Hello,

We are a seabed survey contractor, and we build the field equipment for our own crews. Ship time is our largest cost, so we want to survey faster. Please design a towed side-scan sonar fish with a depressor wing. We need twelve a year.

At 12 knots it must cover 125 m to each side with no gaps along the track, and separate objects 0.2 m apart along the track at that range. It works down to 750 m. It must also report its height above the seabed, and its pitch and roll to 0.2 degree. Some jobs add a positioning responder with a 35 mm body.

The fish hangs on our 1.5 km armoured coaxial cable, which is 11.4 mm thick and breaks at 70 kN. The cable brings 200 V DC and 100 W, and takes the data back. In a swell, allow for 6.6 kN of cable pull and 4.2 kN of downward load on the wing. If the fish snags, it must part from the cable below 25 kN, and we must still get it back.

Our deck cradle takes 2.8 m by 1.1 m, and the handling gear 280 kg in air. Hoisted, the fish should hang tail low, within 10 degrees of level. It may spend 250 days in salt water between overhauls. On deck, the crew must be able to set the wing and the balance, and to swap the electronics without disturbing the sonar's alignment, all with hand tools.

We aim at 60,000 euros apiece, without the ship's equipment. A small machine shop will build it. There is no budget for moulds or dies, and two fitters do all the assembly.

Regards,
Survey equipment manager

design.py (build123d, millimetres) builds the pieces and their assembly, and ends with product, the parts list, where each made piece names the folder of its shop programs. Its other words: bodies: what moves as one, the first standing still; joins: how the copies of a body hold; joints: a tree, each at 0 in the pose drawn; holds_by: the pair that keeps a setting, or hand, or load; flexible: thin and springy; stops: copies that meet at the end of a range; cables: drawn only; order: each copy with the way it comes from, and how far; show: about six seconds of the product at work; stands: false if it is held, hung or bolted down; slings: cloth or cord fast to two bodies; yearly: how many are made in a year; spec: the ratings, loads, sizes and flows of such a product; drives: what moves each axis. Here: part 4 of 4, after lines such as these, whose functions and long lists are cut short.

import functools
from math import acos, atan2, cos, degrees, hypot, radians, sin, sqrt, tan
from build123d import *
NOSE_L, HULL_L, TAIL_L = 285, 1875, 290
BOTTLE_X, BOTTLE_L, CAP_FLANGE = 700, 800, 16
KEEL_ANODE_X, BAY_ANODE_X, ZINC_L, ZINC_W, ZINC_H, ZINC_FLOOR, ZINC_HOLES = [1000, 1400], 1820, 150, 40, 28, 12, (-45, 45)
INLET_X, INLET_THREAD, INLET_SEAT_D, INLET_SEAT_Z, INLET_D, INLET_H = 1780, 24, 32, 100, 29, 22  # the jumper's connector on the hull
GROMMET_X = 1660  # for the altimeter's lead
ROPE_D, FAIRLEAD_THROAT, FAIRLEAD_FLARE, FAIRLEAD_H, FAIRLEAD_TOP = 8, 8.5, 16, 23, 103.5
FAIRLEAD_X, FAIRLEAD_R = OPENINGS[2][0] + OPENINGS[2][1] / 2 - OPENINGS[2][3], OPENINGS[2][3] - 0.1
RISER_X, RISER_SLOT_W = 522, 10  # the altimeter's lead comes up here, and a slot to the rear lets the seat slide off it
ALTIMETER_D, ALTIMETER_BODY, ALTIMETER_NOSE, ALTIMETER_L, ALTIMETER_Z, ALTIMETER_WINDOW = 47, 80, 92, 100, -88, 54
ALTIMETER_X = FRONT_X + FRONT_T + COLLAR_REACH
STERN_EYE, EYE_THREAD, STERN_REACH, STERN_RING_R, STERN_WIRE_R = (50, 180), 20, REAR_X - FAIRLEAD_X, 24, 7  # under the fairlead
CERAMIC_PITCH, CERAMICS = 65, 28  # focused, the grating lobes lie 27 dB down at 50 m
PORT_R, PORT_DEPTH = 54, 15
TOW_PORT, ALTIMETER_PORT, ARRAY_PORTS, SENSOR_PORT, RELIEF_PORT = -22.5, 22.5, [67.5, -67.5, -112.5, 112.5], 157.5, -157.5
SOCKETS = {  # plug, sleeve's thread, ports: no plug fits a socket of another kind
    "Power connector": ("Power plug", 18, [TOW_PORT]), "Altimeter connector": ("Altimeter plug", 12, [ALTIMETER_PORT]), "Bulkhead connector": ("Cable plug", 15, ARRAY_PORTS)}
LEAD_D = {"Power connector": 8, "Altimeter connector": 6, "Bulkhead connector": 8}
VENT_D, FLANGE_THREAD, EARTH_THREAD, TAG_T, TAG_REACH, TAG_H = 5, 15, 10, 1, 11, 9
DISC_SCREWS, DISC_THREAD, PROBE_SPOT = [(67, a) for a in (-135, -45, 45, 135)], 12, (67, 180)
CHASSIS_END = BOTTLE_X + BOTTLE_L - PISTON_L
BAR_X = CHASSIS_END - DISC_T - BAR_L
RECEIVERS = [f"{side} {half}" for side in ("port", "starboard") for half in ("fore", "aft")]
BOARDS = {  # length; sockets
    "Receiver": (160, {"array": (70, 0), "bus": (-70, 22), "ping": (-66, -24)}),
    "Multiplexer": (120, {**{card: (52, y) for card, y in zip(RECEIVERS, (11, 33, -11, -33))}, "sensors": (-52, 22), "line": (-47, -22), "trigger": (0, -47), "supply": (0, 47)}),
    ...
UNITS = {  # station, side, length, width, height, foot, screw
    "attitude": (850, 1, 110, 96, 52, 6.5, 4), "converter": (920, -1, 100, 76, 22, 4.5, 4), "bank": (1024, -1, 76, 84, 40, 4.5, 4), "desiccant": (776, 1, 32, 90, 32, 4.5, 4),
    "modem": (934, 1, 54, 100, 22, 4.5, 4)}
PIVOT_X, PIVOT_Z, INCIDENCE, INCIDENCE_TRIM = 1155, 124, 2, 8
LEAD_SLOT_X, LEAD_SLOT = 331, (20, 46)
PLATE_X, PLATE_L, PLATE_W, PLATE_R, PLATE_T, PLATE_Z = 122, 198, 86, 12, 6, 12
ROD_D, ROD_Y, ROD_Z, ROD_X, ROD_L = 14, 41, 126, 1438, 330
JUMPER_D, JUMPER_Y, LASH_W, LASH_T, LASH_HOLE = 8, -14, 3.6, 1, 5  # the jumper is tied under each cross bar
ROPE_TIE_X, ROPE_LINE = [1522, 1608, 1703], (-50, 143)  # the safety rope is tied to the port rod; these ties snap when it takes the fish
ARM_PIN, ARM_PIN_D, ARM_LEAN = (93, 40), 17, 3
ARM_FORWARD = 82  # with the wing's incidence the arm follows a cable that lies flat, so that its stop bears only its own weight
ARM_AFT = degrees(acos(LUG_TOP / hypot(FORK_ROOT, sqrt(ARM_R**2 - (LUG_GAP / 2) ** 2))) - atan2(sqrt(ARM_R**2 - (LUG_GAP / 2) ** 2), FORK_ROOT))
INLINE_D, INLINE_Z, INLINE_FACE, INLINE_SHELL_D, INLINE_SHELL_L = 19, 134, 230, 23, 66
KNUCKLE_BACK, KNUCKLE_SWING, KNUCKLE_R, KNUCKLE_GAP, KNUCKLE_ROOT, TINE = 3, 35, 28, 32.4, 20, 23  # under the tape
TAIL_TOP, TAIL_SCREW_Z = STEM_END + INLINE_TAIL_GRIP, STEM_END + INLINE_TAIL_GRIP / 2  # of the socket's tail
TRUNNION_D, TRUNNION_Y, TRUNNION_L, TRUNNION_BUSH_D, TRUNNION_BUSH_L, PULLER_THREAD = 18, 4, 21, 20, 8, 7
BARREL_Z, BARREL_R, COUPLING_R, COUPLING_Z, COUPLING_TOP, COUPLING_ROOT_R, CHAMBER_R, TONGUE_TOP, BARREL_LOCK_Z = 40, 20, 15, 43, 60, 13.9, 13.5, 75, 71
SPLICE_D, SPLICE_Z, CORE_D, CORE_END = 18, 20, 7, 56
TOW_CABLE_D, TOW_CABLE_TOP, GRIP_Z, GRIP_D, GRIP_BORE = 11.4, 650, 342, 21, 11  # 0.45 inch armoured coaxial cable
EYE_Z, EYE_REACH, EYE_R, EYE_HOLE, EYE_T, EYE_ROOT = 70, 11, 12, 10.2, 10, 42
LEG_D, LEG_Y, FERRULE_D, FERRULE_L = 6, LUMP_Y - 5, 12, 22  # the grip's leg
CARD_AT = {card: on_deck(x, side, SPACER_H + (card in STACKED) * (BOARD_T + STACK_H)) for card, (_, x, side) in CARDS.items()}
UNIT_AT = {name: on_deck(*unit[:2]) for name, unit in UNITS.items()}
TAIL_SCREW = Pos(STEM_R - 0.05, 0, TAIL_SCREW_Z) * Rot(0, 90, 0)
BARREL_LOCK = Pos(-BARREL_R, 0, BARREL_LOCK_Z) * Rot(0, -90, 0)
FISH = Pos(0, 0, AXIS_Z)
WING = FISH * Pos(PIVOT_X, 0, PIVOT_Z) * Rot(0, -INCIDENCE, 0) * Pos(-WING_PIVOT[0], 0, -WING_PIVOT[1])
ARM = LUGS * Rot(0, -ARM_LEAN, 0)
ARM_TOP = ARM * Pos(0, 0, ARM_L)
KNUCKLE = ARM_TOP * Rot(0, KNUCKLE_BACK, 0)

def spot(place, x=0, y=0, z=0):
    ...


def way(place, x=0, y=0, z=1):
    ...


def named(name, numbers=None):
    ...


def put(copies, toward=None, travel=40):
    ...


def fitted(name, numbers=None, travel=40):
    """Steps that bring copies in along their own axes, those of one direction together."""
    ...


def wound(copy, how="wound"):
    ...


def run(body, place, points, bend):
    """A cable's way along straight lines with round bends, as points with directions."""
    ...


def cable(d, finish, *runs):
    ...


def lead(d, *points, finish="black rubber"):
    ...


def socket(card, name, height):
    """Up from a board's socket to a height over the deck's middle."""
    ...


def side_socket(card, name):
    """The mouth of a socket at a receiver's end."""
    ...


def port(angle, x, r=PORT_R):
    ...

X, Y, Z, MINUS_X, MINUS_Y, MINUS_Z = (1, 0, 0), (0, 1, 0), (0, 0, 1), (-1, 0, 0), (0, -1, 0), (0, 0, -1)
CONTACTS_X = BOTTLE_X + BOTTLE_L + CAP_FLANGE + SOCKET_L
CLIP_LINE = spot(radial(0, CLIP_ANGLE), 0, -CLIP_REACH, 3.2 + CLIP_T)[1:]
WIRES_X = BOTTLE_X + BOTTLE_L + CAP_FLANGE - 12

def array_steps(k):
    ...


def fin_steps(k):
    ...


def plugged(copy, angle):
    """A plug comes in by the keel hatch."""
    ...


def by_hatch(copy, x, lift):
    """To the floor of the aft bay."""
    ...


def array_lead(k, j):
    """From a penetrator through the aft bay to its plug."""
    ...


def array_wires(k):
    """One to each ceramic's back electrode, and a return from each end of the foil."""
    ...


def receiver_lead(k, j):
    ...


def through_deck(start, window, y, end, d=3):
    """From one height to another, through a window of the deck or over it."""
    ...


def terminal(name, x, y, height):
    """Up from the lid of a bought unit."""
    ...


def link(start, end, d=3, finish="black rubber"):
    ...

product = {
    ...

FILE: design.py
    "joins": [
        *[[copy, "Hull tube-1", "weld"] for copy in [*named("Handle"), "Fairlead-1"]],  # all welds are TIG
        *[[f"Frame rod-{a}", f"{piece}-{b}", "weld"] for a in (1, 2) for piece in ("Frame foot", "Cross bar") for b in (1, 2)],
        *[[f"Bracket lug-{k}", "Bracket plate-1", "weld"] for k in (1, 2)], *[[copy, "Termination barrel-1", "weld"] for copy in named("Rope lug")],
        *[[copy, holder, "press"] for name, holder in (("Nose insert", "Nose-1"), ("Seat insert", "Responder seat-1"), ("Cover insert", "Responder seat-1")) for copy in named(name)],  # knurled, and melted in
        *[[copy, holder, "press"] for name, holder in (("Cradle dowel", "Hull tube-1"), ("Spindle dowel", "Tail spindle-1"), ("Attitude dowel", "Deck-1"), ("Wing dowel", "Wing lower shell-1"),
                                                      ("Diamond pin", "Deck-1"), ("Fairing sleeve", "Top fairing-1"), ("Collar sleeve", "Altimeter collar-1"), ("Wire bush", "Chassis disc-1"), ("Trunnion bush", "Arm head-1"),
                                                      ("Trunnion pin", "Termination tongue-1")) for copy in named(name)],
        *[[f"Pivot bush-{k}", f"Bracket lug-{k}", "press"] for k in (1, 2)], *[[f"Spar sleeve-{k}", f"Fin spar-{k}", "press"] for k in range(1, 7)],
        ["Altimeter-1", "Altimeter collar-1", "clamp"], ["Grommet-1", "Hull tube-1", "snap"], *[[copy, "Deck-1", "snap"] for copy in named("Edge strip")],
        *[[f"Cable tie-{k}", f"Cross bar-{k}", "tie"] for k in (1, 2)], *[[f"Rope tie-{k}", "Frame rod-1", "tie"] for k in (1, 2, 3)], ["Split ring-1", "Arm pin-1", "linked"],
        *[[f"O-ring-{k + 1}", ("Connector cap-1", "Front cap-1")[k // 2], "press"] for k in range(4)],  # stretched into their grooves, and squeezed by a fifth in the bore
        *[[f"Fin port half-{k}", f"Fin starboard half-{k}", "glue"] for k in (1, 2, 3)],
        *[[f"Fin pin-{k + 1}", f"Fin {half} half-{k // 2 + 1}", "press"] for k in range(6) for half in ("port", "starboard")],
        *[[f"{layer}-{k}", f"Array carrier-{k}", "glue"] for k in (1, 2) for layer in ("Backing", "Array potting", "Acoustic window")],
        *[[f"Cradle bed-{k}", "Hull tube-1", "glue"] for k in (1, 2)],  # the cradle's seat is waxed, and comes off again
        *[[f"Ceramic-{k + 1}", f"{layer}-{k // CERAMICS + 1}", "glue"] for k in range(2 * CERAMICS) for layer in ("Backing", "Ground foil")],  # the foil with silver epoxy
        *[[f"Matching layer-{k}", f"{layer}-{k}", "glue"] for k in (1, 2) for layer in ("Ground foil", "Acoustic window")],
        ["Potting cone-1", "Termination barrel-1", "glue"], ["Potting cone-1", "Tow cable-1", "glue"], ["Bend restrictor-1", "Termination barrel-1", "glue"],
        ["Cable grip-1", "Tow cable-1", "press"],  # its helical wires are wound on, and grip by their spring
        ["Knuckle wrap-1", "Termination barrel-1", "glue"], ["Knuckle wrap-1", "Termination tongue-1", "glue"], ["Barrel tape-1", "Termination barrel-1", "glue"],
        ["Grip binding-1", "Bend restrictor-1", "glue"], ["Arm tape-1", "Arm tube-1", "glue"], ["Edge tape-1", "Arm tube-1", "glue"], ["Core splice-1", "Tow cable-1", "glue"],
    ],
    "joints": [
        {"name": "incidence", "type": "hinge", "on": "fish", "moves": "wing", "at": spot(FISH, PIVOT_X, 0, PIVOT_Z), "axis": MINUS_Y, "range": [0, INCIDENCE_TRIM], "holds_by": ["Wing cheek-1", "Tow saddle-1"]},
        {"name": "arm", "type": "hinge", "on": "wing", "moves": "arm", "at": spot(ARM), "axis": MINUS_Y, "range": [round(-ARM_AFT - ARM_LEAN, 1), ARM_FORWARD - ARM_LEAN], "holds_by": "load"},
        {"name": "knuckle", "type": "hinge", "on": "arm", "moves": "termination", "at": spot(KNUCKLE), "axis": MINUS_Y,
         "range": [round(KNUCKLE_BACK - KNUCKLE_SWING, 1), round(KNUCKLE_BACK + KNUCKLE_SWING, 1)], "holds_by": "load"},
    ],
    "stops": [
        *[{"joint": "incidence", "at": at, "between": ["Lock bolt-2", "Tow saddle-1"]} for at in (0, INCIDENCE_TRIM)],
        *[{"joint": "arm", "at": at, "between": ["Arm tube-1", "Bracket lug-1"]} for at in (round(-ARM_AFT - ARM_LEAN, 1), ARM_FORWARD - ARM_LEAN)],
        *[{"joint": "knuckle", "at": round(KNUCKLE_BACK + side * KNUCKLE_SWING, 1), "between": ["Termination tongue-1", "Arm head-1"]} for side in (-1, 1)],
    ],
    "slings": [["Knuckle wrap-1", "arm", "termination"]],  # the tape over the knuckle stretches and folds as it swings, and is no stop
    "drives": [],  # the fish is towed: no axis has a motor
    # Rails. 200 V DC, 0.5 A from the ship, whose unit holds the stop button and the current trip: tow cable, core, jumper, tow connector, splitter (fuse 1 A), converter.
    #   48 V from the converter: the transmitter board's charger, which passes 0.8 A at most, and behind it the capacitor bank. The bank is full in 1.2 s and gives the ping (5 A for 16 ms, a tenth of
    #     the time at most; it droops 3.4 V) to the bridges, each receiver's transmit switch and the ceramics. The transmitter makes its own 12 V for the gate drivers.
    #   12 V, 2.5 A from the converter: modem; multiplexer, and over its bus cables the four receivers and the sensor board.
    #   So the converter gives 38 + 30 W at most, at switch-on and in a ping alike, and takes 0.38 A from the ship.
    # Earth. The supply floats, and the ship watches its insulation. The armour is earthed at the winch; a third core leads it from the cone to the earth screw in the connector cap.
    # Data. The receivers demodulate their 56 channels to 20,000 pairs of 6 bits a second, scaled block by block, 13.4 Mbit/s in all. The multiplexer, which gives them one clock, sends these by Ethernet to the modem,
    #   and the splitter couples that to the coaxial line; the ship's unit forms the beams.
    # Sensors. Each array: two leads of fourteen ceramics and two returns, each to its receiver. Attitude unit and altimeter: 12 V and RS-232 from the sensor board.
    #   Pressure sensor and leak probe: 5 V from the sensor board. There is no motor, brake or fan.
    "cables": [
        # the socket's pigtail, the jumper and the altimeter's lead; the jumper makes a bight in front of the arm's pin and passes under it, so that it slackens as the arm swings forward
        cable(5, "black rubber", run("termination", KNUCKLE, [(0, 0, SPLICE_Z), (0, 0, TRUNNION_D / 2)], 20), run("arm", ARM_TOP, [(0, 0, -KNUCKLE_ROOT), (0, 0, TAIL_TOP)], 20)),
        cable(JUMPER_D, "black rubber", run("arm", ARM, [(0, 0, INLINE_Z), (0, 0, 55), (-26, 0, 29)], 26),
              run("wing", WING, [(65, 0, 33), (74, 0, 24), (130, 0, 24), (200, 0, 42), (270, 0, 44), (LEAD_SLOT_X - 5, 0, 30), (LEAD_SLOT_X + 1, 0, -2)], 26),
              run("fish", FISH, [(1432, 0, 119), (1470, 0, 119), (1590, JUMPER_Y, ROD_Z), (1742, JUMPER_Y, ROD_Z), (1768, -27, 128), (1808, -27, 133), (1808, 27, 133), (1765, 27, 128), (1727, 18, 122), (1690, 26, 112),
                                 (1630, 26, 110), (1630, -26, 110), (1680, -26, 110), (1735, 0, 115), (INLET_X - INLET_D / 2, 0, 115)], 25)),
        lead(LEAD_D["Power connector"], (INLET_X, 0, INLET_SEAT_Z - 14), (INLET_X, 0, 50), port(TOW_PORT, 1640), port(TOW_PORT, CONTACTS_X)),
        lead(LEAD_D["Altimeter connector"], (ALTIMETER_X, 0, ALTIMETER_Z + ALTIMETER_L), (ALTIMETER_X, 0, 70), (450, 30, 60), (450, 30, -60), (600, 30, -60), (600, 0, 50),  # a loop with 300 to spare
             (RISER_X, 0, 50), (RISER_X, 0, 113), (1000, 0, 107), (1028, 0, 109), (1052, 36, 105), (1078, *CLIP_LINE), (1375, *CLIP_LINE), (1425, 14, 116),
             (1500, 14, 117), (1610, 0, 126), (GROMMET_X, 0, 126), (GROMMET_X, 0, 50), port(ALTIMETER_PORT, 1615), port(ALTIMETER_PORT, CONTACTS_X)),
        # the safety rope (covered HMPE braid that breaks at 50 kN, from a lug through the fairlead to the stern eye) and the grip's leg; their spliced eyes and shackles are not drawn
        cable(ROPE_D, "#d8d4c4 plastic",
              run("termination", KNUCKLE, [(BARREL_R + EYE_REACH + 0.87 * EYE_R, 0, EYE_Z - 0.5 * EYE_R), (80, 0, 52), (138, 0, 54), (168, 0, 112), (138, -6, 162), (72, -12, 156), (35, -13, 115), (35, -13, 20)], 45),
              run("arm", ARM, [(28, -14, 290), (34, -20, 130)], 30),
              run("wing", WING, [(146, -28, 46), (172, -56, 28), (222, -62, 23), (295, -46, 17), (360, -40, 12)], 30),
              run("fish", FISH, [(ROPE_TIE_X[0], *ROPE_LINE), (1745, *ROPE_LINE), (1830, -32, 118), (1930, -15, 111), (FAIRLEAD_X, 0, 114), (FAIRLEAD_X, 0, STERN_RING_R + STERN_WIRE_R - STERN_EYE[0])], 25)),
        cable(LEG_D, "zinc steel", run("termination", KNUCKLE, [(0, 9, GRIP_Z + 4), (0, LEG_Y, 280), (0, LEG_Y, 150), (0, BARREL_R + EYE_REACH, EYE_Z + EYE_R)], 30)),
        # the arrays; inside the bottle, leads end on a board's socket or on a unit's insulated terminals, and their keyed plugs are not drawn
        *[way_of(k, j) for way_of in (array_lead, receiver_lead) for k in (0, 1) for j in (0, 1)],
        *array_wires(0), *array_wires(1),
        # the supply
        lead(2.4, *[port(TOW_PORT, x, r) for x, r in ((WIRES_X, PORT_R - 3.5), (1446, PORT_R - 3.5), (1446, TAG_REACH), (CHASSIS_END - TAG_H, TAG_REACH))], finish="#7aa81e plastic"),
        through_deck([port(TOW_PORT, WIRES_X), port(TOW_PORT, 1420), (1340, -34, 54)], 0, -46, [*socket("splitter", "cable", 48), (900, -49, -48)], 4),
        link(socket("splitter", "supply", 45), terminal("converter", -36, 0, 45), finish="red plastic"),
        link(terminal("converter", 36, 10, 62), socket("transmitter", "supply", 62), 4, "red plastic"),
        link(terminal("bank", 20, 0, 62), socket("transmitter", "bank", 62), 4, "red plastic"),
        through_deck([*terminal("converter", 36, -18, 50), (1000, 46, -50)], 0, 46, socket("multiplexer", "supply", 40)),
        # data and sensors
        through_deck([*terminal("converter", 20, -28, 56), (1000, 34, -56)], 0, 34, terminal("modem", 10, 30, 50)),
        through_deck([*socket("splitter", "line", 54), (900, 36, -56)], 0, -22, terminal("modem", 10, -20, 52)),
        lead(5, *terminal("modem", 10, 0, 60), (1040, -8, 60), (1040, -22, 36), (1074, -22, 19), spot(CARD_AT["multiplexer"], -BOARDS["Multiplexer"][0] / 2, -22, 8)),
        link(socket("multiplexer", "sensors", 38), socket("sensor", "bus", 38)),
        through_deck(socket("multiplexer", "trigger", 36), 1, -47, socket("transmitter", "trigger", 36)),
        *[through_deck(socket("multiplexer", card, height), 1, y, side_socket(card, "bus")) for card, height, y in zip(RECEIVERS, (38, 54, 36, 36), (18, 26, -18, -27))],
        *[through_deck(socket("transmitter", card, height), 1, y, side_socket(card, "ping")) for card, height, y in zip(RECEIVERS, (46, 46, 38, 54), (-22.5, -32, 20, 28))],
        link([port(ALTIMETER_PORT, WIRES_X), port(ALTIMETER_PORT, 1120)], socket("sensor", "altimeter", 48)),
        link([spot(UNIT_AT["attitude"], UNITS["attitude"][2] / 2, 0, 35)], socket("sensor", "attitude", 38)),
        through_deck([port(SENSOR_PORT, CHASSIS_END - 34), port(SENSOR_PORT, 1380), (1300, 10, -56)], 0, -34, socket("sensor", "pressure", 38)),
        through_deck([(BAR_X + 14, 0, -PROBE_SPOT[0]), (900, 0, -68), (1040, -10, -68)], 0, -10, socket("sensor", "leak", 46), 2),
    ],
    "order": [
        put("Hull tube-1"), *fitted("Handle"), put("Fairlead-1", Z), *fitted("Stop screw", (1, 2)),
        {"group": "electronics", "steps": [
            put("Deck-1"), *fitted("Edge strip"), *fitted("Attitude dowel"), *fitted("Diamond pin"), *fitted("Spacer"),
            put(["Receiver board-1", "Multiplexer board-1", "Sensor board-1", "Attitude unit-1", "Desiccant-1", "Modem-1"], Z),
            put(["Receiver board-3", "Transmitter board-1", "Splitter board-1", "Converter-1", "Capacitor bank-1"], MINUS_Z), *fitted("Stack spacer"), put("Receiver board-2", Z), put("Receiver board-4", MINUS_Z),
            *fitted("Board screw"), *fitted("Attitude screw", travel=70), *fitted("Unit screw", travel=60)]},
        {"group": "chassis frame", "steps": [put("Chassis disc-1"), *fitted("Wire bush"), put(["Chassis bar-1", "Chassis bar-2"], MINUS_X), *fitted("Bar screw", (0, 1))]},
        {"group": "chassis", "steps": [
            put("Connector cap-1"), put(named("O-ring", (0, 1)), MINUS_X), *[step for kind in SOCKETS for step in fitted(kind)], *fitted("Relief plug", [0]), put("Pressure sensor-1", MINUS_X, 60),
            put("Cap eye-1", X), put("@chassis frame", MINUS_X, 60), *fitted("Disc screw"),
            put("Earth tag-1", MINUS_X), put("Earth screw-1", MINUS_X), put("@electronics", Z, 120), *fitted("Deck screw"),
            put("Chassis disc-2", MINUS_X), *fitted("Bar screw", (2, 3)), {"put": ["Leak probe-1"], "path": [[8, 0, 0], [0, 0, -30]]}]},
        {"group": "front cap", "steps": [put("Front cap-1"), put(named("O-ring", (2, 3)), X), *fitted("Relief plug", [1]), put("Extraction handle-1", MINUS_X), *fitted("Handle screw")]},
        {"group": "bottle", "steps": [put("Bottle-1"), put("@chassis", X, BOTTLE_L), put("@front cap", MINUS_X, 60), put("Centring ring-1", X, 100), put("Centring ring-2", MINUS_X, 60),
                                      *fitted("Keeper screw")]},
        # The bottle goes in and out at the front, with nose, front bulkhead, its stop screw and the responder seat off; arrays, tail, fairing and wing stay on.
        # The altimeter is unplugged once the bulkhead is out, and its lead is drawn up out of the seat's opening.
        put("@bottle", MINUS_X, 1350), *fitted("Bottle screw"),
        {"group": "responder seat", "steps": [put("Responder seat-1"), *fitted("Seat insert"), *fitted("Cover insert")]},
        {"put": ["@responder seat"], "path": [[0, 0, -15], [-330, 0, 0]]}, *fitted("Seat screw"), put("Responder cover-1", Z), *fitted("Cover screw"),
        {"group": "forward bay", "steps": [put("Front bulkhead-1"), put("Ballast-1", MINUS_X), *fitted("Ballast screw"), put("Altimeter collar-1", X), *fitted("Collar sleeve"), *fitted("Collar screw"),
                                           put("Altimeter-1", MINUS_Z, 90), put("Pinch screw-1", MINUS_Y), put("Altimeter plug-2", Z)]},
        *fitted("Stop screw", [0]), put("@forward bay", MINUS_X, 150), *fitted("Front bulkhead screw"),
        {"group": "nose", "steps": [put("Nose-1"), *fitted("Nose insert")]}, put("@nose", MINUS_X, 220), *fitted("Nose screw"),
        {"group": "stern", "steps": [put("Tail spindle-1"), *fitted("Spindle dowel"), put("Tail bulkhead-1", MINUS_X), put("Spindle screw-1", MINUS_X), put("Stern eye-1", MINUS_X)]},
        put("@stern", X, 120), *fitted("Tail bulkhead screw"), put("Tail cone-1", X, 220), *fin_steps(0), *fin_steps(1), *fin_steps(2),
        *array_steps(0), *array_steps(1),
        put("Hull connector-1", Z), put("Grommet-1", Z), *[plugged(copy, angle) for plug, _, ports in SOCKETS.values() for copy, angle in zip(named(plug), ports)],
        by_hatch("Hull anode-3", BAY_ANODE_X, 5), *[by_hatch(copy, BAY_ANODE_X + x, 40) for copy, x in zip(named("Hull anode screw", (4, 5)), ZINC_HOLES)],
        *fitted("Hull anode", (0, 1)), *fitted("Hull anode screw", range(4)),
        put(["Hatch cover-1", "Hatch cover-2"], MINUS_Z), *fitted("Hatch screw"),
        put("Top fairing-1", Z), *fitted("Fairing sleeve"), *fitted("Fairing screw"), *fitted("Tie mount"), *fitted("Tie mount screw"), *fitted("Lead clip"), *fitted("Clip screw"),
        {"group": "frame", "steps": [put(["Frame rod-1"]), put("Frame foot-1", MINUS_X), put("Frame foot-2", X), put("Frame rod-2", X, ROD_L + 10), put(["Cross bar-1", "Cross bar-2"], Z)]},
        put("@frame", Z), *fitted("Foot screw"),
        put("Tow saddle-1", Z), *fitted("Saddle screw"), put("Wing cheek-1", MINUS_Y), put("Wing cheek-2", Y), put("Wing pin-1", MINUS_Y, 130), put("Wing pin washer-1", Y), put("Wing pin nut-1", Y),
        *fitted("Lock washer"), *fitted("Lock bolt", travel=130), *fitted("Lock nut"),
        {"group": "wing", "steps": [put("Wing lower shell-1"), *fitted("Wing dowel"), put("Wing upper shell-1", way(WING)), *fitted("Skin screw"), put("Wing tie screw-1", way(WING)),
                                    put("Tip plate-1", MINUS_Y), put("Tip plate-2", Y), *fitted("Tip screw"), *fitted("Wing anode"), *fitted("Wing anode screw")]},
        put("Wing pad-1", way(WING)), put("@wing", way(WING), 60), *fitted("Bolt sleeve"), put("Wing pad-2", way(WING)),
        {"group": "bracket", "steps": [put("Bracket plate-1"), put(["Bracket lug-1", "Bracket lug-2"], way(WING)), *fitted("Pivot bush")]},
        put("@bracket", way(WING)), *fitted("Bracket bolt"),
        {"group": "connector", "steps": [put("Jumper plug-1"), put("Connector holder-1", way(ARM, z=-1))]},
        {"group": "arm", "steps": [put("Arm tube-1"), put("@connector", way(ARM, z=-1), 320), put("Holder screw-1", MINUS_Y)]},
        put("@arm", way(ARM), 60), put("Arm pin-1", Y, 80), put("Arm pin washer-1", MINUS_Y), put("Arm pin nut-1", MINUS_Y), wound("Split ring-1", "opened"),
        # The pigtail's bare end is passed up through the tongue and spliced to the core; then it is laid sideways into the head. Nothing with a connector on it passes a closed bore.
        {"group": "head", "steps": [put("Arm head-1"), *fitted("Trunnion bush")]},
        {"group": "termination", "steps": [
            put("Termination barrel-1"), put("Rope lug-1", way(KNUCKLE, 1, 0, 0)), put("Rope lug-2", Y), put("Bend restrictor-1", way(KNUCKLE), 60),
            put("Tow cable-1", way(KNUCKLE, z=-1), TOW_CABLE_TOP),  # the barrel is slid down over the cable's end before the armour is splayed
            wound("Core splice-1", "poured"), wound("Potting cone-1", "poured"), put("Termination tongue-1", way(KNUCKLE, z=-1), 60), put("Barrel screw-1", way(KNUCKLE * BARREL_LOCK)),
            put("@head", way(ARM, z=-1), 60), *fitted("Trunnion"), *fitted("Trunnion pin", travel=60), put("Core socket-1", way(ARM, z=-1)), put("Socket screw-1", way(ARM_TOP * TAIL_SCREW)), wound("Cable grip-1")]},
        put("@termination", way(ARM), 170), *fitted("Shear screw"), wound("Edge tape-1"), wound("Arm tape-1"), wound("Knuckle wrap-1"), wound("Barrel tape-1"), put("Grip ferrule-1", Y), wound("Grip binding-1"),
        wound("Cable tie-1", "threaded"), wound("Cable tie-2", "threaded"), *[wound(f"Rope tie-{k}", "tied") for k in (1, 2, 3)],
    ],
    "show": [{"move": {"incidence": INCIDENCE_TRIM}, "seconds": 1}, {"move": {"arm": 45, "knuckle": 12}, "seconds": 1.5}, {"move": {"arm": 30, "knuckle": 25}, "seconds": 0.8},
             {"move": {"arm": 70, "knuckle": -15}, "seconds": 1}, {"move": {"arm": 0, "knuckle": 0}, "seconds": 1.2}, {"move": {"incidence": 0}, "seconds": 0.7}],
    "stands": False,  # it hangs on its cable, and lies in a cradle on deck
    "spec": {"grams": 240000, "size": [NOSE_L + HULL_L + TAIL_L, None, None], "volts": 200, "watts": 100,
             "loads": [{"on": "Tow cable-1", "newtons": 6600, "way": Z}, {"on": "Wing upper shell-1", "newtons": 4200, "way": MINUS_Z, "at": spot(WING, 160, 0, PLATE_Z)}]},
}
